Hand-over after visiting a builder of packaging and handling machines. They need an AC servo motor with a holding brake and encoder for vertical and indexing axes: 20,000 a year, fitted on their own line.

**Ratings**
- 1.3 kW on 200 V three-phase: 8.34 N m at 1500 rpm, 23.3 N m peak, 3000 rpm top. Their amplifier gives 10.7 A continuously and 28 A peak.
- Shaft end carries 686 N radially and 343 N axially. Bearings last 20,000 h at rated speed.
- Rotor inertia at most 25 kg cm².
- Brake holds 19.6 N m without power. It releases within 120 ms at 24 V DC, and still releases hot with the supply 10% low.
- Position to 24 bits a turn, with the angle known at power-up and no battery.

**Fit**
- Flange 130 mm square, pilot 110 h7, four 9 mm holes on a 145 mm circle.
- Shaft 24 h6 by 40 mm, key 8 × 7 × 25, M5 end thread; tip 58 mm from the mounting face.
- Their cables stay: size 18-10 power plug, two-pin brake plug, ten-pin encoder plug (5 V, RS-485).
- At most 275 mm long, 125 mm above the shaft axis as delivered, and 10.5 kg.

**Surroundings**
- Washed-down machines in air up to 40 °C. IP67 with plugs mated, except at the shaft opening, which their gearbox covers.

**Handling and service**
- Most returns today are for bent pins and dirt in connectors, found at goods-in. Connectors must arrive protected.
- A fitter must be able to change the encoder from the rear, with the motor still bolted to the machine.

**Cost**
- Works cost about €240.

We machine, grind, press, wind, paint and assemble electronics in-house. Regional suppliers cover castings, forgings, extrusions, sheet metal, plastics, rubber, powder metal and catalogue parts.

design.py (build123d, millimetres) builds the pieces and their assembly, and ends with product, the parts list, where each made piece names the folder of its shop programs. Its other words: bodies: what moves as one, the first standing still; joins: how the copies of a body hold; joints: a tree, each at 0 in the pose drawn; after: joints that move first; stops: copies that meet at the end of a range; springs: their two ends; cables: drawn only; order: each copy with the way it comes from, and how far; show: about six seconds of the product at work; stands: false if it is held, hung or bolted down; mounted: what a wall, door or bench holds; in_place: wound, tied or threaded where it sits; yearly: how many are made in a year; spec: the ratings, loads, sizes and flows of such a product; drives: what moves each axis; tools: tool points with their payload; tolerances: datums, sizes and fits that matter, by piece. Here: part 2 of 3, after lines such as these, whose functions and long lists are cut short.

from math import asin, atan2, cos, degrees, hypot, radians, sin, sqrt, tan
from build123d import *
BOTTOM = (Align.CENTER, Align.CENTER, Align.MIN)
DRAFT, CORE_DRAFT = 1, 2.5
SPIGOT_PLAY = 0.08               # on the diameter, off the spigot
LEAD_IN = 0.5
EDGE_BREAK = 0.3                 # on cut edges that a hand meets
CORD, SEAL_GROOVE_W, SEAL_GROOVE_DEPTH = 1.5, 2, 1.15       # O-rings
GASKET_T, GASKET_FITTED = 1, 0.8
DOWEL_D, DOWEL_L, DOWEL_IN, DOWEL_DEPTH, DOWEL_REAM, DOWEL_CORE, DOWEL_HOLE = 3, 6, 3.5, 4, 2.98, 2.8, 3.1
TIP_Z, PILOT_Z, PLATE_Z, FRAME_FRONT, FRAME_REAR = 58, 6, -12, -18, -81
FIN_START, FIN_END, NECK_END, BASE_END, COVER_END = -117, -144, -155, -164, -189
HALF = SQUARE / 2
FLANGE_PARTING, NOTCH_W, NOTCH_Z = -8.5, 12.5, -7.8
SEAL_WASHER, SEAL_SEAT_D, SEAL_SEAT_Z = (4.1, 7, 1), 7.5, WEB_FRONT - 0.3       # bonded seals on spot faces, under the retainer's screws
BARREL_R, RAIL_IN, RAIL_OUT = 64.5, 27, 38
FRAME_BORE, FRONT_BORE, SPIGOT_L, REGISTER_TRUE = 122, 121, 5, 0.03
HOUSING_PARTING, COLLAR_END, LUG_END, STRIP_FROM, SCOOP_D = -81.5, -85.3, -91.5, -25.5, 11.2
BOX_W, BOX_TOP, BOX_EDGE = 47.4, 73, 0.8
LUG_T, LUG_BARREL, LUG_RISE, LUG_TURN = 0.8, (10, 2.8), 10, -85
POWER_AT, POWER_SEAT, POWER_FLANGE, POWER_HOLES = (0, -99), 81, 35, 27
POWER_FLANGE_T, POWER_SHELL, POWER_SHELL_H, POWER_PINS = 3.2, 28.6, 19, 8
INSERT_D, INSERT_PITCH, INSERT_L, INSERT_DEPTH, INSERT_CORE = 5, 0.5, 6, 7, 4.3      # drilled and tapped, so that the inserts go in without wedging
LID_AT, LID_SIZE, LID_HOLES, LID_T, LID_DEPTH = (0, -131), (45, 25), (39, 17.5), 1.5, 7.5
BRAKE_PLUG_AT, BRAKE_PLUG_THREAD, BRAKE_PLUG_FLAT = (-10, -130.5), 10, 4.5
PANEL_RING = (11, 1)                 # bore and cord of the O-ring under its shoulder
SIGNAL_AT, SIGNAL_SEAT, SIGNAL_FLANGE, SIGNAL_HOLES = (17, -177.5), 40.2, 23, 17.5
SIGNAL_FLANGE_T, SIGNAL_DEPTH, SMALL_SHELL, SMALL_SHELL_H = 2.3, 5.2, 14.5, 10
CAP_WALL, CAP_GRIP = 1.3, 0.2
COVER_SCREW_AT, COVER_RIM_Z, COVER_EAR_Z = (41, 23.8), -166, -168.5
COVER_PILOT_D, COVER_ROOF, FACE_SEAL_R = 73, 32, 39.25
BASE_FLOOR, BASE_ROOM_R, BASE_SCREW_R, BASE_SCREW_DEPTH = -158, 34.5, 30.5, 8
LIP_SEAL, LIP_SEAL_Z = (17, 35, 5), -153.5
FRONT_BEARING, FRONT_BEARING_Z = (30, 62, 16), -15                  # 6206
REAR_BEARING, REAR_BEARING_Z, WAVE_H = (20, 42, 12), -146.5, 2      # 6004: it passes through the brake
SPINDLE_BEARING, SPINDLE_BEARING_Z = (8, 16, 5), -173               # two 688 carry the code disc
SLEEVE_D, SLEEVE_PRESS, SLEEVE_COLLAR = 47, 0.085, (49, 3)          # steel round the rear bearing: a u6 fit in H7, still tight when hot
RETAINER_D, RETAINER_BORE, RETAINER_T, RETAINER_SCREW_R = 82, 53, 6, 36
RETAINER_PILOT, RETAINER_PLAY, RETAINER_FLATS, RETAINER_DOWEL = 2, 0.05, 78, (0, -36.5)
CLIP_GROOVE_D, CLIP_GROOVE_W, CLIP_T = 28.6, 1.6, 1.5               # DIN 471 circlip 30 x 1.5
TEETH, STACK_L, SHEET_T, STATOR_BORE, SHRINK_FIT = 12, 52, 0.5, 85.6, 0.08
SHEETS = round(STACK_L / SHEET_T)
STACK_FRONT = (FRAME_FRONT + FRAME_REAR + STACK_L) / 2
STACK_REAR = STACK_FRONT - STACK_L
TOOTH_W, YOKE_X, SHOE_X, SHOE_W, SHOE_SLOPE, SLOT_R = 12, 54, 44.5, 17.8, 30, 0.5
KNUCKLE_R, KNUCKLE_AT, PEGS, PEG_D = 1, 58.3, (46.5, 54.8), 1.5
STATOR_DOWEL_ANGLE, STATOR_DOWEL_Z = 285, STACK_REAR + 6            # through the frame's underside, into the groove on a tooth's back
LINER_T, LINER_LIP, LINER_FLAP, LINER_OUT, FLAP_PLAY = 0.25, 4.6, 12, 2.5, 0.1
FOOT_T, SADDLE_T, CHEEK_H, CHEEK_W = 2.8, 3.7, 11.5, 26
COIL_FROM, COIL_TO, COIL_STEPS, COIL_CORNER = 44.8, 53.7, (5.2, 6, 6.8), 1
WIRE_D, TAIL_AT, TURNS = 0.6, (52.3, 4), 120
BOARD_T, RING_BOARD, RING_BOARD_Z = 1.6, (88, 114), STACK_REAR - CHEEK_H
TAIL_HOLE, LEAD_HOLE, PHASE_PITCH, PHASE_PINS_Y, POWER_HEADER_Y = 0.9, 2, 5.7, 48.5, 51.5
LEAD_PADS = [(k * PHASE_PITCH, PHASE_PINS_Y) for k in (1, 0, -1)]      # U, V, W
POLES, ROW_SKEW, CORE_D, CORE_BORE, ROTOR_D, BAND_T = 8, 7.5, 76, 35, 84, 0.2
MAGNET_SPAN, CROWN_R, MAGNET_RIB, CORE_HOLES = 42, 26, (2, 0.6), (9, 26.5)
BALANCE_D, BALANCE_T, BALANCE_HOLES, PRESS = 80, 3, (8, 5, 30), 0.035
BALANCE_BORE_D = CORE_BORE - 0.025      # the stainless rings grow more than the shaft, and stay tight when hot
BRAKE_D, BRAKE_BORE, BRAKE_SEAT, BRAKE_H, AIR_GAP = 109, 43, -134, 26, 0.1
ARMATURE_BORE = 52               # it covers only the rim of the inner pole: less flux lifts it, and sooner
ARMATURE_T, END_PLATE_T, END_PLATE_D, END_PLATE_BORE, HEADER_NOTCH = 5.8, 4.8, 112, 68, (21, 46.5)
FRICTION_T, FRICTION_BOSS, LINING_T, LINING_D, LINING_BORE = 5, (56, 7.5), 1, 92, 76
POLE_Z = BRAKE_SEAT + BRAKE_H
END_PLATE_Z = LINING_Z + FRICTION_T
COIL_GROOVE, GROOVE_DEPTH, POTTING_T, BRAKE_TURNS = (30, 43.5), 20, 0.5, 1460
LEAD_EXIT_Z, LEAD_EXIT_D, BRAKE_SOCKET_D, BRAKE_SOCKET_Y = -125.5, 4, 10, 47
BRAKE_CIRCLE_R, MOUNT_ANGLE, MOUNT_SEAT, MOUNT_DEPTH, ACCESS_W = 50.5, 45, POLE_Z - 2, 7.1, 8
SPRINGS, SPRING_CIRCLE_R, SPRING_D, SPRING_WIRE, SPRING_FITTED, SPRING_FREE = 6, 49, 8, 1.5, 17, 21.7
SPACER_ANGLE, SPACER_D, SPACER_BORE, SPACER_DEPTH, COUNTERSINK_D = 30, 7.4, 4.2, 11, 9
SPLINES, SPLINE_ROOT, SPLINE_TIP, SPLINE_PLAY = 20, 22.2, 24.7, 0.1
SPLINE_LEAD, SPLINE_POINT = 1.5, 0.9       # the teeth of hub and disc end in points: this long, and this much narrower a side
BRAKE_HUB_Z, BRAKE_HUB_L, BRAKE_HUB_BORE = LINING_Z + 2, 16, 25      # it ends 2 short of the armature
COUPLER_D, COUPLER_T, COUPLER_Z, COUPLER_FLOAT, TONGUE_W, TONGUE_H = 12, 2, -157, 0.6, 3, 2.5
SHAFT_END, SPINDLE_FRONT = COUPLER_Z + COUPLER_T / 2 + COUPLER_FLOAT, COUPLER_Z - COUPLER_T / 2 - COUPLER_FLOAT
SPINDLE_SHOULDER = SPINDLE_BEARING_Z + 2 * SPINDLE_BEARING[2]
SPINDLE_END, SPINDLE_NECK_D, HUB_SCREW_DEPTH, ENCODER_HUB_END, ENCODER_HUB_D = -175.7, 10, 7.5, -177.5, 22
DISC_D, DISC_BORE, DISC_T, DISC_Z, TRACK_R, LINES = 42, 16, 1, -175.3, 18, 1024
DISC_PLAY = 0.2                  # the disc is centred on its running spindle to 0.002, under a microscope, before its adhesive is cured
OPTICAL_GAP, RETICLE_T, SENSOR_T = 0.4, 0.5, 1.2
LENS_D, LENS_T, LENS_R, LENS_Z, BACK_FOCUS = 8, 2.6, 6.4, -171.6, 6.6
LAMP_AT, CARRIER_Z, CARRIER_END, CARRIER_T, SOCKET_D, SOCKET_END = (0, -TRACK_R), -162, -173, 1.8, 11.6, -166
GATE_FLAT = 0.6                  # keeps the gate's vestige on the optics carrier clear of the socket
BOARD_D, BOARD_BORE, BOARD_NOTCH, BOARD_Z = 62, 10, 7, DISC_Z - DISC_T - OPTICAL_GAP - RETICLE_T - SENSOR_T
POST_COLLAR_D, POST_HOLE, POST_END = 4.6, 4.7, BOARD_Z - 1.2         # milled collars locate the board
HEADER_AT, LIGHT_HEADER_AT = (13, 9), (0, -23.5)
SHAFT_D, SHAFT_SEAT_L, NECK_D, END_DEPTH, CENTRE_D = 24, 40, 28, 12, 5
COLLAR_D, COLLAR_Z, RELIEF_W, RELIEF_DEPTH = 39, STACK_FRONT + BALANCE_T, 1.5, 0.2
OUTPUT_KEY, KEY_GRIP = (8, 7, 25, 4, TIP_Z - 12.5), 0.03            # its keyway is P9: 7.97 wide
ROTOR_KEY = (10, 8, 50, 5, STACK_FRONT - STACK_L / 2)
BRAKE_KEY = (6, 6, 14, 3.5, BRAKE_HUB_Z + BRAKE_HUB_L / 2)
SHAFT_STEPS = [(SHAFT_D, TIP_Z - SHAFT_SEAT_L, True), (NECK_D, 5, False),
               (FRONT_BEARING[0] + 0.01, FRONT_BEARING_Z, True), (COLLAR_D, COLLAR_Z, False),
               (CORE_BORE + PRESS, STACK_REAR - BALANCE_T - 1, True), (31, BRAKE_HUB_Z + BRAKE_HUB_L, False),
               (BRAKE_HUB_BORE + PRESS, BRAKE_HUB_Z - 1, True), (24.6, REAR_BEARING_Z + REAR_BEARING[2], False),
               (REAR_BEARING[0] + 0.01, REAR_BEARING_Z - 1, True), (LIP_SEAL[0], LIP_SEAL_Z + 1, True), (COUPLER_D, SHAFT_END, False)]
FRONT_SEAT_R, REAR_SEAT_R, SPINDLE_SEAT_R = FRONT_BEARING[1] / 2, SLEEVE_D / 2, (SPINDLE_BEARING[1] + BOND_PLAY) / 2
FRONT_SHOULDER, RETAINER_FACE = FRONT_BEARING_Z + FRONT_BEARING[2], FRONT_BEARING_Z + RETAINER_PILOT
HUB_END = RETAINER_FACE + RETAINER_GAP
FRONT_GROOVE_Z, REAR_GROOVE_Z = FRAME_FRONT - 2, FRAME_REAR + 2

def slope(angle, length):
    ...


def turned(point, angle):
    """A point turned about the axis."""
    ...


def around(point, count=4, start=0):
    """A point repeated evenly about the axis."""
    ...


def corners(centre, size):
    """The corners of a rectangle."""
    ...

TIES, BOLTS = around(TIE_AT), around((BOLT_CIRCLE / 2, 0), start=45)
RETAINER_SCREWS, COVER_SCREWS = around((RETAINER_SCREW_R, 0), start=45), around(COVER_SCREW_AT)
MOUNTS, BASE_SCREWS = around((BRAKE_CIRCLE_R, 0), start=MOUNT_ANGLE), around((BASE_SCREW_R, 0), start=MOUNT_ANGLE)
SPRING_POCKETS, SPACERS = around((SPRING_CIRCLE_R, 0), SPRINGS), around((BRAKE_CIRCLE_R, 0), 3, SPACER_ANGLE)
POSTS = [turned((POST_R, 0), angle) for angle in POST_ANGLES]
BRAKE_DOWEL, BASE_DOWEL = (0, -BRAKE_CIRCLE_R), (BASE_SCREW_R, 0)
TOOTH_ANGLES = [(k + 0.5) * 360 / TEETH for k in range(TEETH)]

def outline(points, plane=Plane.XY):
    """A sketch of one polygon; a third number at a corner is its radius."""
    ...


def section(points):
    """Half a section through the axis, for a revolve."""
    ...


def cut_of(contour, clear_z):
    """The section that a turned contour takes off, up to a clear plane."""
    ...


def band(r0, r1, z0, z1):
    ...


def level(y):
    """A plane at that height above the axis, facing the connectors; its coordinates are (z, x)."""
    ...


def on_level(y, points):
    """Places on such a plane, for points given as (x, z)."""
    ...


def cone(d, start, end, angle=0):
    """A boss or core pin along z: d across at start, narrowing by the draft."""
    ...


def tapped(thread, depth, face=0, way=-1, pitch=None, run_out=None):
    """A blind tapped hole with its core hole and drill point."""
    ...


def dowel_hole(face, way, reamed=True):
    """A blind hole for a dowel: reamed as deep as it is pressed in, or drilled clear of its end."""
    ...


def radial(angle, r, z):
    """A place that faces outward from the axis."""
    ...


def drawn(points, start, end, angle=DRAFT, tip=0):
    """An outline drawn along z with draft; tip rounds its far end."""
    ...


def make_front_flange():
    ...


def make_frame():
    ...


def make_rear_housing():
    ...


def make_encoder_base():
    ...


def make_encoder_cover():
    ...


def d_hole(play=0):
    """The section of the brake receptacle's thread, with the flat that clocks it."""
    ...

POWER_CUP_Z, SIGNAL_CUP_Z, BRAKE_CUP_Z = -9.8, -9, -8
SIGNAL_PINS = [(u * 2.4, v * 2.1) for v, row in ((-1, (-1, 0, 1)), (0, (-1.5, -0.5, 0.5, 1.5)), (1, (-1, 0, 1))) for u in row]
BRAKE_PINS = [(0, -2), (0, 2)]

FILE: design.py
def make_power_receptacle():
    top, r = POWER_FLANGE_T + POWER_SHELL_H, POWER_SHELL / 2
    with BuildPart() as shell:
        with BuildSketch():
            RectangleRounded(POWER_FLANGE, POWER_FLANGE, 3.5)
            with GridLocations(POWER_HOLES, POWER_HOLES, 2, 2):
                Circle(3.2 / 2, mode=Mode.SUBTRACT)
        extrude(amount=POWER_FLANGE_T)
        revolve(section([(0, -5), (12.8, -5), (12.8, POWER_FLANGE_T), (r, POWER_FLANGE_T), (r, top - 0.8), (r - 0.8, top), (12.3, top), (12.3, 6), (0, 6)]), Axis.Z)
        with Locations((12, 0, 6)):
            Box(2, 2, top - 7, align=BOTTOM)  # keys the plug
        with GridLocations(POWER_PINS, POWER_PINS, 2, 2):
            add(cone(2.4, 6, top - 3))
            add(cone(3.6, -5, POWER_CUP_Z))
    return shell.part


def small_shell(foot, pins, pin_d):
    """The keyed shell of a small bayonet receptacle, with its pins."""
    top, r = foot + SMALL_SHELL_H, SMALL_SHELL / 2
    with BuildPart() as shell:
        revolve(section([(0, foot), (r, foot), (r, top - 0.5), (r - 0.5, top), (r - 1.3, top), (r - 1.3, foot + 3), (0, foot + 3)]), Axis.Z)
        with Locations((r - 1.4, 0, foot + 3)):
            Box(1, 1.5, SMALL_SHELL_H - 4, align=BOTTOM)
        with Locations(*pins):
            add(cone(pin_d, foot + 3, top - 2))
    return shell.part


def make_signal_receptacle():
    with BuildPart() as shell:
        with BuildSketch():
            RectangleRounded(SIGNAL_FLANGE, SIGNAL_FLANGE, 2.5)
            with GridLocations(SIGNAL_HOLES, SIGNAL_HOLES, 2, 2):
                Circle(2.7 / 2, mode=Mode.SUBTRACT)
        extrude(amount=SIGNAL_FLANGE_T)
        add(small_shell(SIGNAL_FLANGE_T, SIGNAL_PINS, 0.7))
        add(cone(13, 0, -6))
        with Locations(*SIGNAL_PINS):
            add(cone(1.2, -6, SIGNAL_CUP_Z))
    return shell.part


def make_brake_receptacle():
    with BuildPart() as shell:
        add(small_shell(LID_T, BRAKE_PINS, 1.2))
        extrude(Plane.XY.offset(LID_T) * d_hole(), LID_T + 4.5, dir=(0, 0, -1))
        revolve(band(sum(PANEL_RING) / 2 - 0.7, sum(PANEL_RING) / 2 + 0.7, LID_T, LID_T + 0.75), Axis.Z, mode=Mode.SUBTRACT)
        with Locations(*BRAKE_PINS):
            add(cone(1.8, -4.5, BRAKE_CUP_Z))
    return shell.part


def make_thread_insert():
    with BuildPart() as insert:
        revolve(section([(1.5, 0), (INSERT_D / 2, 0), (INSERT_D / 2, 1 - INSERT_L), (INSERT_D / 2 - 0.4, -INSERT_L), (1.5, -INSERT_L)]), Axis.Z)
    return insert.part


def make_ring_nut():
    with BuildPart() as nut:
        revolve(band(BRAKE_PLUG_THREAD / 2, 7, -4, 0), Axis.Z)
        with Locations((0, 0, -4)):
            Box(2, 16, 2, mode=Mode.SUBTRACT)
    return nut.part


def cap_outlines(shell_d, shell_h, shoulder, crown):
    """Outside and inside of a push-on cap with a round shoulder and a low conical crown."""
    r, top = shell_d / 2 - CAP_GRIP / 2, shell_h + shoulder * 0.4
    outside = [(r + CAP_WALL, 0), (r + CAP_WALL - 0.1, top + CAP_WALL, shoulder + CAP_WALL), (1.2, top + crown + CAP_WALL), (0.5, top + crown + CAP_WALL + 0.5),
               (0, top + crown + CAP_WALL + 0.5)]
    inside = [(0, top + crown), (r - 0.1, top, shoulder), (r, 0.4), (r + 0.4, 0)]
    return outside, inside


POWER_CAP, SMALL_CAP = cap_outlines(POWER_SHELL, POWER_SHELL_H, 5, 3), cap_outlines(SMALL_SHELL, SMALL_SHELL_H, 1.5, 0.4)


def make_power_cap():
    with BuildPart() as cap:
        revolve(section(POWER_CAP[0] + POWER_CAP[1]), Axis.Z)
    return cap.part


def make_small_cap():
    with BuildPart() as cap:
        revolve(section(SMALL_CAP[0] + SMALL_CAP[1]), Axis.Z)
    return cap.part


def make_earth_lug():
    with BuildPart() as lug:
        with BuildSketch():
            Circle(4)
            with Locations((4, 0)):
                Rectangle(8, 3.4)
            Circle(4.3 / 2, mode=Mode.SUBTRACT)
        extrude(amount=LUG_T)
        with Locations(Pos(LUG_BARREL[0], 0, LUG_BARREL[1]) * Rot(0, 90 - LUG_RISE, 0)):
            add(cone(3.4, -4.5, 0))
    return lug.part


# ---------------------------------------------------------------- shaft and keys

def shaft_outline():
    """From the tip back: every step has a lead-in."""
    points = [(SHAFT_D / 2 - 1, TIP_Z), (SHAFT_D / 2, TIP_Z - 1)]
    for (d, z, _), (following, _, _) in zip(SHAFT_STEPS, SHAFT_STEPS[1:]):
        r, rise = d / 2, (following - d) / 2
        edge = min(LEAD_IN, abs(rise) if abs(rise) < 0.3 else 0.3)
        points += [(r, z), (r + rise - edge, z), (r + rise, z - edge)] if rise > 0 else [(r, z + edge), (r - edge, z), (r + rise, z)]
    points = [p for k, p in enumerate(points) if k == 0 or hypot(p[0] - points[k - 1][0], p[1] - points[k - 1][1]) > 1e-6]
    return [*points, (COUPLER_D / 2, SHAFT_END + 0.3), (COUPLER_D / 2 - 0.3, SHAFT_END)]


def shaft_reliefs():
    """Grinding reliefs, as (floor radius, z of the rear flank): one where each ground seat meets a larger step."""
    reliefs = []
    for (d, z, ground), (following, _, next_ground) in zip(SHAFT_STEPS, SHAFT_STEPS[1:]):
        if ground and following > d:
            reliefs.append((d / 2 - RELIEF_DEPTH, z))
        if next_ground and d > following:
            reliefs.append((following / 2 - RELIEF_DEPTH, z - RELIEF_W))
    return reliefs


def shaft_radius(z):
    return next(d / 2 for d, end, _ in SHAFT_STEPS if z > end)


def key_floor(key):
    return shaft_radius(key[4]) - key[3]


# Keyways as (key, run-out at the tip, how much narrower than the key)
KEYWAYS = [(OUTPUT_KEY, OUTPUT_KEY[0], KEY_GRIP), (ROTOR_KEY, 0, 0), (BRAKE_KEY, 0, 0)]


def make_shaft():
    with BuildPart() as shaft:
        revolve(section([(0, TIP_Z), *shaft_outline(), (CENTRE_D / 2, SHAFT_END), (0, SHAFT_END + CENTRE_D / 2)]), Axis.Z)
        for r, z in shaft_reliefs():
            revolve(band(r, r + 1, z, z + RELIEF_W), Axis.Z, mode=Mode.SUBTRACT)
        revolve(band(CLIP_GROOVE_D / 2, FRONT_BEARING[0], FRONT_SHOULDER, FRONT_SHOULDER + CLIP_GROOVE_W), Axis.Z, mode=Mode.SUBTRACT)
        for key, more, tight in KEYWAYS:
            width, _, length, depth, z = key
            with BuildSketch(level(key_floor(key))):
                with Locations((z + more / 4, 0)):
                    SlotOverall(length + 1.5 * more, width - tight)
            extrude(amount=depth + 1, mode=Mode.SUBTRACT)
        add(tapped(5, END_DEPTH, TIP_Z, -1), mode=Mode.SUBTRACT)
        with Locations((0, 0, SHAFT_END)):  # the coupler's slot, cut in the keyways' set-up: square to the poles
            Box(COUPLER_D + 1, TONGUE_W, 2 * TONGUE_H, mode=Mode.SUBTRACT)
    return shaft.part


def make_output_key():
    width, height, length = OUTPUT_KEY[:3]
    with BuildPart() as key:
        Box(length, width, height, align=BOTTOM)
        chamfer(key.edges(), 0.3)
    return key.part


def round_key(width, height, length):
    with BuildPart() as key:
        with BuildSketch():
            SlotOverall(length, width)
        extrude(amount=height)
        chamfer(key.edges().filter_by(Plane.XY), 0.3)
    return key.part


def make_rotor_key():
    return round_key(*ROTOR_KEY[:3])


def make_brake_key():
    return round_key(*BRAKE_KEY[:3])


# ---------------------------------------------------------------- screws (z = 0 bears on the work)

def socket_screw(d, length, head_d, socket, washer=0, knurls=0):
    """An ISO 4762 cap screw, plain or with a captive spring washer."""
    top = washer + d
    with BuildPart() as screw:
        revolve(section([(0, washer - length), (0.4 * d, washer - length), (d / 2, washer - length + 0.1 * d), (d / 2, washer), (head_d / 2, washer),
                         (head_d / 2, top - 0.1 * d), (head_d / 2 - 0.1 * d, top), (0, top)]), Axis.Z)
        with BuildSketch(Plane.XY.offset(top)):
            RegularPolygon(socket / 2, 6, major_radius=False)
        extrude(amount=-0.55 * d, mode=Mode.SUBTRACT)
        if knurls:
            with BuildSketch(Plane.XY.offset(washer + 0.8)):
                with PolarLocations(head_d / 2 + 1.9, knurls):
                    Circle(1.96)
            extrude(amount=d, mode=Mode.SUBTRACT)
        if washer:
            revolve(section([(d / 2, 0), (head_d / 2 - 0.2, 0), (head_d / 2 - 0.2, washer - 0.3), (head_d / 2 - 0.6, washer), (d / 2, washer)]), Axis.Z)
    return screw.part


def pan_screw(d, length, head_d, head_h, washer=0, rim=0.2):
    """An ISO 7045 cross-recessed screw, plain or with captive washers."""
    top = washer + head_h
    with BuildPart() as screw:
        revolve(section([(0, washer - length), (0.38 * d, washer - length), (d / 2, washer - length + 0.12 * d), (d / 2, washer), (head_d / 2, washer),
                         (head_d / 2, top - 0.25 * head_h, 0.5 * head_h), (0.25 * head_d, top), (0, top)]), Axis.Z)
        for angle in (45, 135):
            blade = Plane.XZ.rotated((0, 0, angle))
            extrude(outline([(-0.3 * head_d, top), (-0.08 * head_d, top - 0.7 * head_h), (0.08 * head_d, top - 0.7 * head_h), (0.3 * head_d, top)], blade),
                    0.07 * head_d, both=True, mode=Mode.SUBTRACT)
        if washer:
            revolve(section([(d / 2, 0), (head_d / 2 + rim, 0), (head_d / 2 + rim, washer / 2), (head_d / 2 - 0.3, washer / 2), (head_d / 2 - 0.3, washer), (d / 2, washer)]), Axis.Z)
    return screw.part


# Screws with captive washers, as (thread, length, height of the washers)
FRAME_SCREW, COVER_SCREW, BOX_SCREW, SIGNAL_SCREW = (6, 25, 1.5), (3, 10, 0.7), (3, 10, 1), (2.5, 8, 0.6)
EARTH_SCREW, BOARD_SCREW = (4, 8, 1), (3, 8, 1)


def make_frame_screw():
    return socket_screw(*FRAME_SCREW[:2], 10, 5, FRAME_SCREW[2], 30)


def make_cover_screw():
    return socket_screw(*COVER_SCREW[:2], 5.5, 2.5, COVER_SCREW[2])


def make_box_screw():
    return pan_screw(*BOX_SCREW[:2], 5.5, 2.3, BOX_SCREW[2])


def make_earth_screw():
    return pan_screw(*EARTH_SCREW[:2], 7, 2.8, EARTH_SCREW[2])


def make_signal_screw():
    return pan_screw(*SIGNAL_SCREW[:2], 4.5, 1.8, SIGNAL_SCREW[2])


def make_retainer_screw():
    return socket_screw(4, 20, 7, 3)


def make_brake_screw():
    with BuildPart() as screw:  # ISO 10642: z = 0 is the top of its head
        revolve(section([(0, -25), (1.6, -25), (2, -24.6), (2, -2.48), (4.48, 0), (0, 0)]), Axis.Z)
        with BuildSketch():
            RegularPolygon(2.5 / 2, 6, major_radius=False)
        extrude(amount=-1.8, mode=Mode.SUBTRACT)
    return screw.part


def make_mount_screw():
    return socket_screw(4, 30, 7, 3)


def make_base_screw():
    return socket_screw(3, 10, 5.5, 2.5)


def make_hub_screw():
    return socket_screw(3, 8, 5.5, 2.5)


def make_board_screw():
    return pan_screw(*BOARD_SCREW[:2], 5.5, 2.3, BOARD_SCREW[2], 0.75)


def make_dowel():
    with BuildPart() as pin:
        Cylinder(DOWEL_D / 2, DOWEL_L, align=BOTTOM)
        chamfer(pin.edges().filter_by(GeomType.CIRCLE), 0.3)
    return pin.part


def make_screw_seal():
    bore, d, thickness = SEAL_WASHER
    with BuildPart() as washer:
        revolve(band(bore / 2, d / 2, 0, thickness), Axis.Z)
    return washer.part


# ---------------------------------------------------------------- stator (a tooth lies along +x)

def make_stator_lamination():
    half, outer = 180 / TEETH, (FRAME_BORE + SHRINK_FIT) / 2
    shoe = (SHOE_X - slope(SHOE_SLOPE, (SHOE_W - TOOTH_W) / 2), SHOE_W / 2)
    flank = [(40, SHOE_W / 2), (*shoe, 0.3), (SHOE_X, TOOTH_W / 2, SLOT_R), (YOKE_X, TOOTH_W / 2, SLOT_R), (YOKE_X, slope(half, YOKE_X)), (64, slope(half, 64))]
    with BuildPart() as lamination:
        with BuildSketch():
            add(outline([*flank, *[(p[0], -p[1], *p[2:]) for p in flank[::-1]]]))
            Circle(outer, mode=Mode.INTERSECT)
            Circle(STATOR_BORE / 2, mode=Mode.SUBTRACT)
            with Locations(turned((KNUCKLE_AT, 0), half)):  # rib and groove locate the neighbours
                Circle(KNUCKLE_R - 0.02)
            with Locations(turned((KNUCKLE_AT, 0), -half)):
                Circle(KNUCKLE_R, mode=Mode.SUBTRACT)
            with Locations(*[(x, 0) for x in PEGS]):
                Circle(PEG_D / 2, mode=Mode.SUBTRACT)
            with Locations((BARREL_R, 0)):  # the groove for the frame's dowel
                RectangleRounded(2 * DOWEL_L + 0.4, DOWEL_HOLE, 0.3, mode=Mode.SUBTRACT)
        extrude(amount=SHEET_T)
    return lamination.part


LINER_L, SLOT_ANGLE = STACK_L + 2 * LINER_OUT, 180 / TEETH
FLAP_Y = slope(SLOT_ANGLE, YOKE_X) - FLAP_PLAY


def make_slot_liner():
    """Creased film on the shoe, flank and yoke of a tooth; its flap is folded over the finished coil. z = 0 is the middle of the stack."""
    flank, inner = TOOTH_W / 2, SLOT_R - LINER_T
    lip = [(SHOE_X + x, flank + y) for x, y in (turned((t, LINER_LIP), SHOE_SLOPE) for t in (0, LINER_T))]
    flap = [(YOKE_X + x, FLAP_Y + y) for x, y in (turned((-LINER_FLAP, -t), SLOT_ANGLE) for t in (0, LINER_T))]
    outside = [lip[0], (SHOE_X, flank, SLOT_R), (YOKE_X, flank, SLOT_R), (YOKE_X, FLAP_Y, SLOT_R), flap[0]]
    inside = [flap[1], (YOKE_X - LINER_T, FLAP_Y - slope(45 + SLOT_ANGLE / 2, LINER_T), inner), (YOKE_X - LINER_T, flank + LINER_T, inner),
              (SHOE_X + slope(45 - SHOE_SLOPE / 2, LINER_T), flank + LINER_T, inner), lip[1]]
    with BuildPart() as liner:
        extrude(outline(outside + inside), LINER_L / 2, both=True)
    return liner.part


def make_tooth_insulator():
    """A foot of the tooth's own outline backs the ends of both liners; on it stand a saddle and two cheeks. z = 0 lies on the end of the stack."""
    half, front = TOOTH_W / 2, COIL_FROM - 1.5
    cheek = [(YOKE_X, CHEEK_W / 2, 0.3), (YOKE_X + 1.3, CHEEK_W / 2, 0.3), (YOKE_X + 2.2, half)]
    foot = [(front, half + 1.6, 0.3), (SHOE_X - 0.1, half), (YOKE_X, half), *cheek]
    with BuildPart() as insulator:
        extrude(outline([*foot, *[(p[0], -p[1], *p[2:]) for p in foot[::-1]]]), FOOT_T, dir=(0, 0, 1))
        crown = SADDLE_T - FOOT_T
        extrude(outline([(-half, 1), (half, 1), (half, SADDLE_T, crown), (-half, SADDLE_T, crown)], Plane.YZ.offset(SHOE_X)), YOKE_X - SHOE_X + 0.5, dir=(1, 0, 0))
        add(drawn([(x, y, 0.3) for x, y in corners(((front + COIL_FROM) / 2, 0), (COIL_FROM - front, 20))], FOOT_T, CHEEK_H - 1, 0.7))
        add(drawn([*cheek, *[(p[0], -p[1], *p[2:]) for p in cheek[::-1]]], FOOT_T, CHEEK_H, 0.7))
        add(drawn([(x, y, 1) for x, y in corners((sum(PEGS) / 2, 0), (PEGS[1] - PEGS[0] - 2, TOOTH_W - 3))], 0, SADDLE_T - 1.5), mode=Mode.SUBTRACT)
        with Locations(*[(x, 0) for x in PEGS]):
            add(cone(PEG_D - 0.2, 0, -2, DRAFT))
    return insulator.part


def make_coil():
    """The winding on one tooth, stepped to fill the slot, with its two ends; z = 0 is the middle of the stack."""
    width, length, step = TOOTH_W + 2 * LINER_T, STACK_L + 2 * SADDLE_T, (COIL_TO - COIL_FROM) / len(COIL_STEPS)
    with BuildPart() as coil:
        for k, build in enumerate(COIL_STEPS):
            with BuildSketch(Plane.YZ.offset(COIL_FROM + k * step)):
                RectangleRounded(width + 2 * build, length + 2 * build, COIL_CORNER + build)
                RectangleRounded(width, length, COIL_CORNER, mode=Mode.SUBTRACT)
            extrude(amount=step)
        with Locations(TAIL_AT, (TAIL_AT[0], -TAIL_AT[1])):
            add(cone(WIRE_D, -length / 2 - 5, -STACK_L / 2 - CHEEK_H - BOARD_T - 1))
    return coil.part


TAILS = [[turned((TAIL_AT[0], side * TAIL_AT[1]), angle) for side in (1, -1)] for angle in TOOTH_ANGLES]


def make_connection_board():
    with BuildPart() as board:
        with BuildSketch():
            Circle(RING_BOARD[1] / 2)
            Circle(RING_BOARD[0] / 2, mode=Mode.SUBTRACT)
            with Locations(*[p for pair in TAILS for p in pair]):
                Circle(TAIL_HOLE / 2, mode=Mode.SUBTRACT)
            with Locations(*LEAD_PADS):
                Circle(LEAD_HOLE / 2, mode=Mode.SUBTRACT)
        extrude(amount=BOARD_T)
    return board.part


# ---------------------------------------------------------------- rotor

CROWN_AT = ROTOR_D / 2 - BAND_T - CROWN_R
POLE_ANGLES = [[ROW_SKEW / 2 * row + k * 360 / POLES for k in range(POLES)] for row in (1, -1)]

def keyed_bore(d, key):
    """A bore with a keyway toward +y."""
    width, height, _, depth, _ = key
    top = d / 2 - depth + height + 0.2
    with BuildSketch() as bore:
        Circle(d / 2)
        add(outline([(-width / 2, 0), (width / 2, 0), (width / 2, top - 0.2), (width / 2 - 0.2, top), (0.2 - width / 2, top), (-width / 2, top - 0.2)]))
    return bore.sketch


def make_rotor_lamination():
    """The ribs that place the magnets stand off the keyway by half the skew: turned over, it serves the second row."""
    with BuildPart() as lamination:
        with BuildSketch():
            Circle(CORE_D / 2)
            with PolarLocations(CORE_D / 2, POLES, POLE_ANGLES[0][0] + 180 / POLES):
                RectangleRounded(2 * MAGNET_RIB[1], MAGNET_RIB[0] - 0.2, 0.3)
            add(keyed_bore(CORE_BORE, ROTOR_KEY), mode=Mode.SUBTRACT)
            with PolarLocations(CORE_HOLES[1], POLES, 180 / POLES):  # lighten the core inside the flux's path
                Circle(CORE_HOLES[0] / 2, mode=Mode.SUBTRACT)
        extrude(amount=SHEET_T)
    return lamination.part


def make_magnet():
    with BuildPart() as magnet:
        with BuildSketch():
            with Locations((CROWN_AT, 0)):
                Circle(CROWN_R)
            add(outline([(0, 0), turned((50, 0), -MAGNET_SPAN / 2), turned((50, 0), MAGNET_SPAN / 2)]), mode=Mode.INTERSECT)
            Circle(CORE_D / 2, mode=Mode.SUBTRACT)
        extrude(amount=STACK_L / 2)
    return magnet.part


def make_magnet_band():
    with BuildPart() as tape:
        with BuildSketch():
            for radius, mode in ((CROWN_R + BAND_T, Mode.ADD), (CROWN_R, Mode.SUBTRACT)):
                add(outline([(*p, radius) for p in around((CROWN_AT + radius / cos(radians(180 / POLES)), 0), POLES)]), mode=mode)
        extrude(amount=STACK_L / 2 - 1)
    return tape.part


BALANCE_BORE = [(BALANCE_BORE_D / 2 + LEAD_IN, BALANCE_T), (BALANCE_BORE_D / 2, BALANCE_T - LEAD_IN), (BALANCE_BORE_D / 2, 0)]


def make_balance_ring():
    count, d, r = BALANCE_HOLES
    with BuildPart() as ring:
        revolve(section([*BALANCE_BORE, (BALANCE_D / 2, 0), (BALANCE_D / 2, BALANCE_T)]), Axis.Z)
        with PolarLocations(r, count):  # take the balancing putty
            Hole(d / 2)
    return ring.part


RETAINER_SEAT_R = FRONT_SEAT_R + RETAINER_PLAY / 2
RETAINER_RECESS = [(RETAINER_SEAT_R + 0.3, RETAINER_T), (RETAINER_SEAT_R, RETAINER_T - 0.3), (RETAINER_SEAT_R, RETAINER_T - RETAINER_PILOT),
                   (RETAINER_BORE / 2 - 1, RETAINER_T - RETAINER_PILOT)]


def retainer_outline():
    """A ring with two flats, by which it is held and turned to the flange's dowel."""
    with BuildSketch() as ring:
        Circle(RETAINER_D / 2)
        Rectangle(RETAINER_FLATS, RETAINER_D + 2, mode=Mode.INTERSECT)
        Circle(RETAINER_BORE / 2, mode=Mode.SUBTRACT)
    return ring.sketch


def make_bearing_retainer():
    """Its recess centres it on the bearing, and is deeper than the 1.5 that it can slide back."""
    with BuildPart() as plate:
        extrude(retainer_outline(), RETAINER_T)
        revolve(cut_of(RETAINER_RECESS, RETAINER_T + 1), Axis.Z, mode=Mode.SUBTRACT)
        with Locations(*RETAINER_SCREWS):
            Hole(4 / 2)
        with Locations(RETAINER_DOWEL):
            Hole(DOWEL_HOLE / 2)
    return plate.part


SLEEVE_R, SLEEVE_BORE_R, SLEEVE_FRONT, SLEEVE_END = (SLEEVE_D + SLEEVE_PRESS) / 2, REAR_BEARING[1] / 2 + 0.02, BRAKE_SEAT + SLEEVE_COLLAR[1], NECK_END + 0.3
SLEEVE_OUTSIDE = [(SLEEVE_R - 0.3, SLEEVE_END), (SLEEVE_R, SLEEVE_END + 1), (SLEEVE_R, BRAKE_SEAT), ((SLEEVE_COLLAR[0] - SPIGOT_PLAY) / 2, BRAKE_SEAT),
                  ((SLEEVE_COLLAR[0] - SPIGOT_PLAY) / 2, SLEEVE_FRONT - LEAD_IN), ((SLEEVE_COLLAR[0] - SPIGOT_PLAY) / 2 - LEAD_IN, SLEEVE_FRONT)]
SLEEVE_INSIDE = [(SLEEVE_BORE_R + 1, SLEEVE_FRONT), (SLEEVE_BORE_R, SLEEVE_FRONT - 2), (SLEEVE_BORE_R, SLEEVE_END + LEAD_IN), (SLEEVE_BORE_R + LEAD_IN, SLEEVE_END)]


def make_bearing_sleeve():
    """The rear bearing slides in its bore, which the press fit closes by 0.03, and the encoder is centred there; its collar stops on the housing and centres the brake."""
    with BuildPart() as sleeve:
        revolve(section(SLEEVE_OUTSIDE + SLEEVE_INSIDE), Axis.Z)
    return sleeve.part


def bearing_ring(inside, outside, width):
    with BuildPart() as ring:
        revolve(band(inside / 2, outside / 2, 0, width), Axis.Z)
        chamfer(ring.edges().filter_by(GeomType.CIRCLE), 0.3)
    return ring.part


def make_front_inner_ring():
    return bearing_ring(FRONT_BEARING[0], 40.4, FRONT_BEARING[2])


def make_front_outer_ring():
    bore, d, width = FRONT_BEARING
    with BuildPart() as ring:  # with balls, cage and seals
        revolve(section([(20.25, 0.6), (26, 0.6), (26, 0), (d / 2, 0, 1), (d / 2, width, 1), (26, width), (26, width - 0.6), (20.25, width - 0.6)]), Axis.Z)
    return ring.part


def rear_balls(play=0):
    with BuildPart() as balls:
        with Locations((0, 0, REAR_BEARING[2] / 2)):
            Torus(sum(REAR_BEARING[:2]) / 4, 3.15 + play)
    return balls.part


def make_rear_inner_ring():
    with BuildPart() as ring:
        add(bearing_ring(REAR_BEARING[0], 27, REAR_BEARING[2]))
        add(rear_balls(0.05), mode=Mode.SUBTRACT)
    return ring.part


def make_rear_outer_ring():
    with BuildPart() as ring:
        add([bearing_ring(27.1, *REAR_BEARING[1:]), rear_balls()])
    return ring.part


def make_spindle_inner_ring():
    return bearing_ring(SPINDLE_BEARING[0], 10.6, SPINDLE_BEARING[2])


def make_spindle_outer_ring():
    return bearing_ring(10.7, *SPINDLE_BEARING[1:])


def make_circlip():
    r = CLIP_GROOVE_D / 2
    with BuildPart() as clip:
        with BuildSketch():
            with Locations((-0.8, 0)):
                Circle(r + 2.7)
            with PolarLocations(r + 2.5, 2, -13, 52):
                Circle(2.6)
                Circle(1, mode=Mode.SUBTRACT)
            Circle(r, mode=Mode.SUBTRACT)
            with Locations((r + 2, 0)):
                Rectangle(8, 3.4, mode=Mode.SUBTRACT)
        extrude(amount=CLIP_T)
    return clip.part


def make_wave_washer():
    thick, waves = 0.5, 4
    rise = (WAVE_H - thick) / 2
    with BuildLine() as rims:
        for r in (17.8, REAR_BEARING[1] / 2 - 0.3):
            Spline(*[(*turned((r, 0), a), rise + rise * cos(radians(waves * a))) for a in range(0, 360, 15)], periodic=True)
    with BuildPart() as washer:
        add(Solid.extrude(Face.make_surface_from_curves(*rims.edges()), (0, 0, thick)))
    return washer.part


def o_ring(bore, cord=CORD):
    with BuildPart() as ring:
        Torus((bore + cord) / 2, cord / 2)
    return ring.part


SEAL_BORES = {"Front seal": FRONT_BORE - 2 * SEAL_GROOVE_DEPTH, "Rear seal": FRAME_BORE - 2 * SEAL_GROOVE_DEPTH, "Face seal": 2 * FACE_SEAL_R - CORD}


def make_front_seal():
    return o_ring(SEAL_BORES["Front seal"])


def make_rear_seal():
    return o_ring(SEAL_BORES["Rear seal"])


def make_face_seal():
    return o_ring(SEAL_BORES["Face seal"])


def make_panel_seal():
    return o_ring(*PANEL_RING)


def make_dust_seal():
    bore, d, width = LIP_SEAL[0] - 0.3, LIP_SEAL[1] + 0.2, LIP_SEAL[2]  # free sizes: the lip and the rubber rim both press
    with BuildPart() as seal:
        revolve(section([(d / 2, 0), (d / 2, width - 0.4), (d / 2 - 0.4, width), (d / 2 - 1.5, width), (d / 2 - 1.5, 1.4), (bore / 2 + 1.8, 1.4),
                         (bore / 2 + 1.2, width - 1), (bore / 2 + 0.4, width - 1), (bore / 2, width - 1.8), (bore / 2, width - 2.2), (bore / 2 + 0.8, 0)]), Axis.Z)
    return seal.part


# ---------------------------------------------------------------- brake

GROOVE_FLOOR, SPRING_FLOOR, SPRING_POCKET_D = POLE_Z - GROOVE_DEPTH, POLE_Z + AIR_GAP - SPRING_FITTED, SPRING_D + 0.5
BRAKE_OUTSIDE = [(BRAKE_D / 2 - 1, BRAKE_SEAT), (BRAKE_D / 2, BRAKE_SEAT + 1), (BRAKE_D / 2, POLE_Z - 0.3), (BRAKE_D / 2 - 0.3, POLE_Z)]
BRAKE_INSIDE = [(SLEEVE_COLLAR[0] / 2 + LEAD_IN, BRAKE_SEAT), (SLEEVE_COLLAR[0] / 2, BRAKE_SEAT + LEAD_IN), (SLEEVE_COLLAR[0] / 2, SLEEVE_FRONT + 0.2),
                (BRAKE_BORE / 2, SLEEVE_FRONT + 0.2), (BRAKE_BORE / 2, POLE_Z)]
KEY_ACCESS = (ACCESS_W, BRAKE_CIRCLE_R, 4, MOUNT_ANGLE)


def lead_exit():
    return radial(90, 0, LEAD_EXIT_Z) * cone(LEAD_EXIT_D, COIL_GROOVE[1] - POTTING_T - 0.2, BRAKE_D)


def make_magnet_body():
    with BuildPart() as body:
        revolve(section([*BRAKE_OUTSIDE, *BRAKE_INSIDE[::-1]]), Axis.Z)
        revolve(band(*COIL_GROOVE, GROOVE_FLOOR, POLE_Z), Axis.Z, mode=Mode.SUBTRACT)
        with Locations(*SPRING_POCKETS):
            add(cone(SPRING_POCKET_D, POLE_Z, SPRING_FLOOR), mode=Mode.SUBTRACT)
        with BuildSketch(Plane.XY.offset(MOUNT_SEAT)):
            with PolarLocations(BRAKE_CIRCLE_R + 5, 4, MOUNT_ANGLE):
                SlotCenterToCenter(10, ACCESS_W)
        extrude(amount=POLE_Z - MOUNT_SEAT, mode=Mode.SUBTRACT)
        with Locations(*[(*p, POLE_Z) for p in MOUNTS]):
            Hole(4.5 / 2)
        with Locations(*SPACERS):
            add(tapped(4, SPACER_DEPTH, POLE_Z, -1), mode=Mode.SUBTRACT)
        with Locations(BRAKE_DOWEL):
            add(dowel_hole(BRAKE_SEAT, 1), mode=Mode.SUBTRACT)
        add([lead_exit(), radial(90, 0, LEAD_EXIT_Z) * cone(BRAKE_SOCKET_D, BRAKE_SOCKET_Y, BRAKE_D)], mode=Mode.SUBTRACT)
    return body.part


COIL_SECTION = (COIL_GROOVE[0] + POTTING_T, COIL_GROOVE[1] - POTTING_T, GROOVE_FLOOR + POTTING_T, POLE_Z - POTTING_T)


def make_brake_coil():
    with BuildPart() as coil:
        revolve(band(*COIL_SECTION), Axis.Z)
    return coil.part


def make_brake_potting():
    with BuildPart() as resin:
        revolve(band(*COIL_GROOVE, GROOVE_FLOOR, COIL_SECTION[3]), Axis.Z)
        revolve(band(*COIL_SECTION), Axis.Z, mode=Mode.SUBTRACT)
        add(lead_exit(), mode=Mode.SUBTRACT)
    return resin.part


def make_brake_spring():
    with BuildPart() as spring:
        revolve(band(SPRING_D / 2 - SPRING_WIRE, SPRING_D / 2, 0, SPRING_FITTED), Axis.Z)
    return spring.part


def notched_disc(d, bore, notches):
    """A brake plate, with slots from the rim as (width, radius to the centre of the slot's round inner end, count, first angle)."""
    with BuildSketch() as disc:
        Circle(d / 2)
        Circle(bore / 2, mode=Mode.SUBTRACT)
        for width, r, count, angle in notches:
            with PolarLocations(r + 5, count, angle):
                SlotCenterToCenter(10, width, mode=Mode.SUBTRACT)
    return disc.sketch


def make_armature():
    with BuildPart() as armature:
        extrude(notched_disc(BRAKE_D, ARMATURE_BORE, [(SPACER_D + 0.3, BRAKE_CIRCLE_R, 3, SPACER_ANGLE), KEY_ACCESS]), ARMATURE_T)
    return armature.part


def plate_outline():
    """The fixed plate is cut away on top for the stator's header."""
    width, floor = HEADER_NOTCH
    with BuildSketch() as plate:
        add(notched_disc(END_PLATE_D, END_PLATE_BORE, [KEY_ACCESS]))
        with Locations((0, floor + 10)):
            RectangleRounded(width, 20, 2, mode=Mode.SUBTRACT)
    return plate.sketch


def make_brake_plate():
    with BuildPart() as plate:
        extrude(plate_outline(), END_PLATE_T)
        with Locations(*[(*p, END_PLATE_T) for p in SPACERS]):
            CounterSinkHole(4.5 / 2, COUNTERSINK_D / 2, counter_sink_angle=90)
    return plate.part


def make_brake_spacer():
    with BuildPart() as spacer:
        revolve(band(SPACER_BORE / 2, SPACER_D / 2, 0, END_PLATE_Z - POLE_Z), Axis.Z)
    return spacer.part


def spline(play=0):
    """The outline of the brake's straight-flanked spline."""
    tooth = [(SPLINE_ROOT + play, -1.9 - play), (SPLINE_TIP + play, -1.2 - play), (SPLINE_TIP + play, 1.2 + play), (SPLINE_ROOT + play, 1.9 + play)]
    return [turned(p, k * 360 / SPLINES) for k in range(SPLINES) for p in tooth]


def hub_teeth():
    """The hub before its bore: its teeth run to points at the end that meets the disc, behind a flat of 0.2 for the punch."""
    with BuildPart() as teeth:
        extrude(outline(spline(), Plane.XY.offset(SPLINE_LEAD)), BRAKE_HUB_L - SPLINE_LEAD, dir=(0, 0, 1))
        loft([outline(spline(-SPLINE_POINT)), outline(spline(-0.2), Plane.XY.offset(SPLINE_LEAD))], ruled=True)
    return teeth.part


def make_brake_hub():
    with BuildPart() as hub:
        add(hub_teeth())
        extrude(keyed_bore(BRAKE_HUB_BORE, BRAKE_KEY), BRAKE_HUB_L, mode=Mode.SUBTRACT)
    return hub.part


CARRIER_FACE, LINING_PILOT_R = FRICTION_T / 2 - LINING_T, LINING_BORE / 2 - 0.1
FRICTION_WEB = CARRIER_FACE + 0.4


def friction_disc(stock=0):
    """The carrier of the linings, moulded from its middle plane: faced where they lie, with a step that centres them and a splined boss."""
    face, boss_r, top = CARRIER_FACE + stock, FRICTION_BOSS[0] / 2, FRICTION_BOSS[1]
    side = [(LINING_PILOT_R, FRICTION_WEB), (LINING_PILOT_R + stock, face), (LINING_D / 2 - 0.05, face)]
    with BuildPart() as disc:
        revolve(section([(0, top), (boss_r - 0.2, top), (boss_r, FRICTION_WEB, 1), *side, (LINING_D / 2, 0), *[(r, -z) for r, z in side[::-1]], (0, -FRICTION_WEB)]), Axis.Z)
        plays = ((-top, 0), (0, 0), (top - SPLINE_LEAD, slope(0.7, top - SPLINE_LEAD)), (top, SPLINE_POINT))  # straight, then drafted, then pointed
        loft([outline(spline(SPLINE_PLAY + more), Plane.XY.offset(z)) for z, more in plays], ruled=True, mode=Mode.SUBTRACT)
    return disc.part


def make_friction_disc():
    return friction_disc()


def make_brake_lining():
    with BuildPart() as lining:
        revolve(band(LINING_BORE / 2, LINING_D / 2, 0, LINING_T), Axis.Z)
    return lining.part


# ---------------------------------------------------------------- encoder

JOURNAL_R, DISC_PILOT_R, HUB_BORE_R = (SPINDLE_BEARING[0] + 0.005) / 2, (DISC_BORE - DISC_PLAY) / 2, (SPINDLE_BEARING[0] - 0.02) / 2
SPINDLE_OUTLINE = [(JOURNAL_R - 0.3, SPINDLE_END), (JOURNAL_R, SPINDLE_END + 0.3), (JOURNAL_R, SPINDLE_SHOULDER), (SPINDLE_NECK_D / 2, SPINDLE_SHOULDER),
                   (SPINDLE_NECK_D / 2, SPINDLE_SHOULDER + 0.5), (COUPLER_D / 2, SPINDLE_SHOULDER + 0.5), (COUPLER_D / 2, SPINDLE_FRONT - 0.3), (COUPLER_D / 2 - 0.3, SPINDLE_FRONT)]
SPINDLE_RELIEF = (JOURNAL_R - RELIEF_DEPTH, SPINDLE_SHOULDER - 1, SPINDLE_SHOULDER)
HUB_FLOOR = SPINDLE_END - 0.3
ENCODER_HUB_FRONT = [(0, SPINDLE_BEARING_Z), (SPINDLE_NECK_D / 2, SPINDLE_BEARING_Z), (SPINDLE_NECK_D / 2, SPINDLE_BEARING_Z - 0.6), (ENCODER_HUB_D / 2, SPINDLE_BEARING_Z - 0.6)]
ENCODER_HUB_REAR = [(ENCODER_HUB_D / 2, DISC_Z), (DISC_PILOT_R, DISC_Z), (DISC_PILOT_R, ENCODER_HUB_END + 0.3), (DISC_PILOT_R - 0.3, ENCODER_HUB_END), (0, ENCODER_HUB_END)]
ENCODER_HUB_BORE = [(HUB_BORE_R + 0.3, SPINDLE_BEARING_Z), (HUB_BORE_R, SPINDLE_BEARING_Z - 0.3), (HUB_BORE_R, HUB_FLOOR)]


def make_coupler():
    """An Oldham cross: each tongue fills its slot without backlash, and its ends are bevelled to find it. z = 0 is its middle."""
    half, end = TONGUE_W / 2, COUPLER_T / 2 + TONGUE_H
    with BuildPart() as cross:
        Cylinder(COUPLER_D / 2, COUPLER_T)
        for plane, side in ((Plane.YZ, 1), (Plane.XZ, -1)):
            tongue = [(half, 0), (half, end - 0.6), (half - 0.5, end), (0.5 - half, end), (-half, end - 0.6), (-half, 0)]
            extrude(outline([(u, side * z) for u, z in tongue], plane), COUPLER_D / 2 - 0.5, both=True)
    return cross.part


def make_encoder_spindle():
    with BuildPart() as spindle:
        revolve(section([(0, SPINDLE_END), *SPINDLE_OUTLINE, (0, SPINDLE_FRONT)]), Axis.Z)
        revolve(band(SPINDLE_RELIEF[0], JOURNAL_R + 0.5, *SPINDLE_RELIEF[1:]), Axis.Z, mode=Mode.SUBTRACT)
        with Locations((0, 0, SPINDLE_FRONT)):
            Box(TONGUE_W, COUPLER_D + 1, 2 * TONGUE_H, mode=Mode.SUBTRACT)
        add(tapped(3, HUB_SCREW_DEPTH, SPINDLE_END, 1), mode=Mode.SUBTRACT)
    return spindle.part


def make_encoder_hub():
    """Pressed on the spindle and screwed against the inner rings, it preloads the pair of bearings."""
    with BuildPart() as hub:
        revolve(section(ENCODER_HUB_FRONT + ENCODER_HUB_REAR), Axis.Z)
        revolve(section([(0, SPINDLE_BEARING_Z), *ENCODER_HUB_BORE, (0, HUB_FLOOR)]), Axis.Z, mode=Mode.SUBTRACT)
        with Locations((0, 0, HUB_FLOOR)):
            Hole(3.4 / 2)
    return hub.part


def make_code_disc():
    with BuildPart() as disc:
        revolve(band(DISC_BORE / 2, DISC_D / 2, 0, DISC_T), Axis.Z)
    return disc.part


CARRIER_R, CARRIER_H = SOCKET_D / 2 - 0.03, CARRIER_Z - CARRIER_END
CARRIER_BORE = [(LENS_D / 2 + 0.3, CARRIER_H), (LENS_D / 2 + 0.05, CARRIER_H - 0.3), (LENS_D / 2 + 0.03, CARRIER_Z - LENS_Z), (LENS_D / 2 - 0.4, CARRIER_Z - LENS_Z),
                (LENS_D / 2 - 0.5, CARRIER_T, 0.8), (1.58, CARRIER_T), (1.55, 0)]


def make_optics_carrier():
    """A cup that holds the LED in its floor, at the focus of the lens in its mouth; it is gated on a flat."""
    taper, flat = slope(0.6, CARRIER_H), CARRIER_R - GATE_FLAT
    with BuildPart() as carrier:
        revolve(section([(CARRIER_R - LEAD_IN, 0), (CARRIER_R, LEAD_IN), (CARRIER_R - taper, CARRIER_H), *CARRIER_BORE]), Axis.Z)
        extrude(section([(flat - EDGE_BREAK, 0), (flat, LEAD_IN), (flat - taper, CARRIER_H), (SOCKET_D, CARRIER_H), (SOCKET_D, 0)]), CARRIER_R, both=True, mode=Mode.SUBTRACT)
    return carrier.part


def make_light_source():
    """z = 0 is the face of its flange that lies on the carrier; its window ends at the focus."""
    window = CARRIER_Z - LENS_Z - BACK_FOCUS
    with BuildPart() as led:
        revolve(section([(0, -1), (1.9, -1), (1.9, 0), (1.5, 0), (1.5, window, 0.3), (0, window)]), Axis.Z)
        with Locations((0, 0, -1)):
            with GridLocations(2.5, 0, 2, 1):
                Box(0.5, 0.5, 1.5, align=(Align.CENTER, Align.CENTER, Align.MAX))
    return led.part


def make_lens():
    with BuildPart() as lens:
        with BuildSketch(Plane.XZ):
            with Locations((0, LENS_T - LENS_R)):
                Circle(LENS_R)
            Rectangle(LENS_D / 2, LENS_T + 1, align=(Align.MIN, Align.MIN), mode=Mode.INTERSECT)
        revolve(axis=Axis.Z)
    return lens.part


def flipped(point):
    """A point of the motor's frame on the encoder board, which lies turned over about y."""
    return -point[0], point[1]


def board_outline():
    """Notches let the base's screws pass, so that the encoder goes on and comes off whole."""
    with BuildSketch() as board:
        Circle(BOARD_D / 2)
        Circle(BOARD_BORE / 2, mode=Mode.SUBTRACT)
        with Locations(*BASE_SCREWS):
            Circle(BOARD_NOTCH / 2, mode=Mode.SUBTRACT)
    return board.sketch


def make_encoder_board():
    with BuildPart() as board:
        extrude(board_outline(), BOARD_T)
        with Locations(*map(flipped, POSTS)):
            Hole(POST_HOLE / 2)
    return board.part


def make_photodiode_array():
    with BuildPart() as chip:
        Box(5, 5, SENSOR_T, align=BOTTOM)
    return chip.part


def make_fixed_slit():
    with BuildPart() as glass:
        Box(4.5, 4.5, RETICLE_T, align=BOTTOM)
    return glass.part


# ---------------------------------------------------------------- headers and plugs

# Each pair as (header, plug, the header's back wall), both in width, length and height; a plug enters its header along -y
SIGNAL_PAIR, LIGHT_PAIR, SIGNAL_PITCH = ((9.5, 4.1, 4.25), (7.5, 5.5, 2.9), 0.85), ((5.75, 4.1, 4.25), (3.75, 5.5, 2.9), 0.85), 1.25
POWER_PAIR, BRAKE_PAIR, BRAKE_PITCH = ((17.4, 9, 7), (15.6, 10.4, 5.4), 3.45), ((7.4, 7, 5.75), (5.7, 9, 4.3), 0.85), 2.5
HEADER_FLOOR, PIN_D, PIN_TIP, LEAD_D = 0.6, 1.7, 3.5, 2.2


def plug_end(pair):
    """Where the leads leave a plug, as (y, z) from the middle of its header's underside."""
    header, plug, wall = pair
    return plug[1] + wall - header[1] / 2, HEADER_FLOOR + plug[2] / 2


def plug_body(pair, tight=0.03):
    """A plug with the rib that keys it."""
    width, length, height = pair[1]
    with BuildPart() as plug:
        with Locations((0, plug_end(pair)[0] - length / 2, HEADER_FLOOR)):
            Box(width + tight, length, height, align=BOTTOM)
            with Locations((width / 5, 0, height)):
                Box(1, length, 0.35, align=BOTTOM)
    return plug.part


def header_body(pair):
    with BuildPart() as header:
        Box(*pair[0], align=BOTTOM)
        add(plug_body(pair, 0), mode=Mode.SUBTRACT)
    return header.part


def make_signal_header():
    return header_body(SIGNAL_PAIR)


def make_signal_plug():
    return plug_body(SIGNAL_PAIR)


def make_light_header():
    return header_body(LIGHT_PAIR)


def make_light_plug():
    return plug_body(LIGHT_PAIR)


def make_power_pin():
    """One pole of the power header: up from the board, and out into the plug."""
    y, z = PHASE_PINS_Y - POWER_HEADER_Y, plug_end(POWER_PAIR)[1]
    with BuildPart() as pin:
        with BuildLine():
            FilletPolyline((0, y, -BOARD_T - 0.4), (0, y, z), (0, PIN_TIP, z), radius=1.2)
        with BuildSketch(Plane.XY.offset(-BOARD_T - 0.4)):
            with Locations((0, y)):
                Circle(PIN_D / 2)
        sweep()
    return pin.part


def make_power_header():
    with BuildPart() as header:
        add(header_body(POWER_PAIR))
        with GridLocations(PHASE_PITCH, 0, 3, 1):
            add(make_power_pin(), mode=Mode.SUBTRACT)
    return header.part


def make_power_plug():
    y, z = plug_end(POWER_PAIR)
    with BuildPart() as plug:
        add(plug_body(POWER_PAIR))
        with Locations(*on_level(0, [(x, z) for x, _ in LEAD_PADS])):
            add([cone(PIN_D, -y, PIN_TIP), cone(LEAD_D + 0.3, PIN_TIP, y)], mode=Mode.SUBTRACT)
    return plug.part


def make_brake_header():
    return header_body(BRAKE_PAIR)


def make_brake_plug():
    return plug_body(BRAKE_PAIR)


# ---------------------------------------------------------------- assembly

MOTOR = Plane(origin=(0, 0, HALF), x_dir=(0, 1, 0), z_dir=(1, 0, 0)).location


def at(z, point=(0, 0), angle=0):
    """A place in the motor's frame, facing the shaft's tip."""
    return MOTOR * Pos(*point, z) * Rot(0, 0, angle)


def back(z, point=(0, 0), angle=0):
    """The same, facing the encoder."""
    return at(z, point, angle) * Rot(180, 0, 0)


def on_top(y, point, angle=0):
    """An upright place y above the axis, at (x, z)."""
    return Pos(point[1], point[0], HALF + y) * Rot(0, 0, angle)


def spot(x, y, z):
    """A point of the motor's frame in the product's."""
    return [z, x, HALF + y]


def way(x, y, z):
    return [z, x, y]


POWER_Y, LID_Y, SIGNAL_Y = POWER_SEAT + GASKET_FITTED, BOX_TOP + GASKET_FITTED, SIGNAL_SEAT + GASKET_FITTED
SQUEEZE = (GASKET_T - GASKET_FITTED) / 2

BOARD_TOP, RING_BOARD_TOP = BOARD_Z - BOARD_T, RING_BOARD_Z - BOARD_T
BRAKE_HEADER_Y, BRAKE_HEADER_Z = BRAKE_SOCKET_Y + BRAKE_PAIR[0][1] / 2, LEAD_EXIT_Z + BRAKE_PAIR[0][2] / 2
ON_BOARD, AT_LIGHT = back(BOARD_TOP, HEADER_AT, 180), back(BOARD_TOP, LIGHT_HEADER_AT)
ON_RING, ON_BRAKE = back(RING_BOARD_TOP, (0, POWER_HEADER_Y), 180), back(BRAKE_HEADER_Z, (0, BRAKE_HEADER_Y), 180)
STACK_MIDDLE, ROW_SHEETS = STACK_FRONT - STACK_L / 2, SHEETS // 2

if __name__ == "__main__":
    stator_lamination, rotor_lamination = make_stator_lamination(), make_rotor_lamination()
    liner, insulator, coil, magnet, tape = make_slot_liner(), make_tooth_insulator(), make_coil(), make_magnet(), make_magnet_band()
    balance_ring, spring, spacer, face_seal, small_cap = make_balance_ring(), make_brake_spring(), make_brake_spacer(), make_face_seal(), make_small_cap()
    frame_screw, retainer_screw, brake_screw, base_screw = make_frame_screw(), make_retainer_screw(), make_brake_screw(), make_base_screw()
    board_screw, cover_screw, box_screw, signal_screw = make_board_screw(), make_cover_screw(), make_box_screw(), make_signal_screw()
    mount_screw, dowel, screw_seal, lining = make_mount_screw(), make_dowel(), make_screw_seal(), make_brake_lining()
    insert, power_pin, spindle_inner, spindle_outer = make_thread_insert(), make_power_pin(), make_spindle_inner_ring(), make_spindle_outer_ring()
    assembly = Compound(children=[
        MOTOR * make_frame(),  # Frame-1
        MOTOR * make_front_flange(),  # Front flange-1
        MOTOR * make_rear_housing(),  # Rear housing-1
        MOTOR * make_encoder_base(),  # Encoder base-1
        MOTOR * make_encoder_cover(),  # Encoder cover-1
        *[at(NOTCH_Z, p) * frame_screw for p in TIES],  # Frame screw
        *[back(LUG_END, p) * frame_screw for p in TIES],  # Frame screw
        *[back(BASE_FLOOR, p) * base_screw for p in BASE_SCREWS],  # Base screw
        *[back(COVER_EAR_Z, p) * cover_screw for p in COVER_SCREWS],  # Cover screw
        at(FRONT_GROOVE_Z) * make_front_seal(),  # Front seal-1
        at(REAR_GROOVE_Z) * make_rear_seal(),  # Rear seal-1
        at(NECK_END - SEAL_GROOVE_DEPTH / 2) * face_seal,  # Face seal-1
        at(BASE_END + SEAL_GROOVE_DEPTH / 2) * face_seal,  # Face seal-2
        at(LIP_SEAL_Z) * make_dust_seal(),  # Dust seal-1
        MOTOR * radial(STATOR_DOWEL_ANGLE, BARREL_R - DOWEL_L, STATOR_DOWEL_Z) * dowel,  # Dowel-1
        back(HUB_END + DOWEL_IN, RETAINER_DOWEL) * dowel,  # Dowel-2
        back(BRAKE_SEAT + DOWEL_IN, BRAKE_DOWEL) * dowel,  # Dowel-3
        back(NECK_END + DOWEL_IN, BASE_DOWEL) * dowel,  # Dowel-4

        *[at(STACK_REAR + k * SHEET_T, angle=a) * stator_lamination for a in TOOTH_ANGLES for k in range(SHEETS)],  # Stator lamination
        *[place(STACK_MIDDLE, angle=a) * liner for a in TOOTH_ANGLES for place in (at, back)],  # Slot liner
        *[place(z, angle=a) * insulator for a in TOOTH_ANGLES for place, z in ((at, STACK_FRONT), (back, STACK_REAR))],  # Tooth insulator
        *[at(STACK_MIDDLE, angle=a) * coil for a in TOOTH_ANGLES],  # Coil
        at(RING_BOARD_TOP) * make_connection_board(),  # Connection board-1
        ON_RING * make_power_header(),  # Power header-1
        *[ON_RING * Pos(x, 0) * power_pin for x, _ in LEAD_PADS],  # Power pin
        ON_RING * make_power_plug(),  # Power plug-1

        MOTOR * make_shaft(),  # Shaft-1
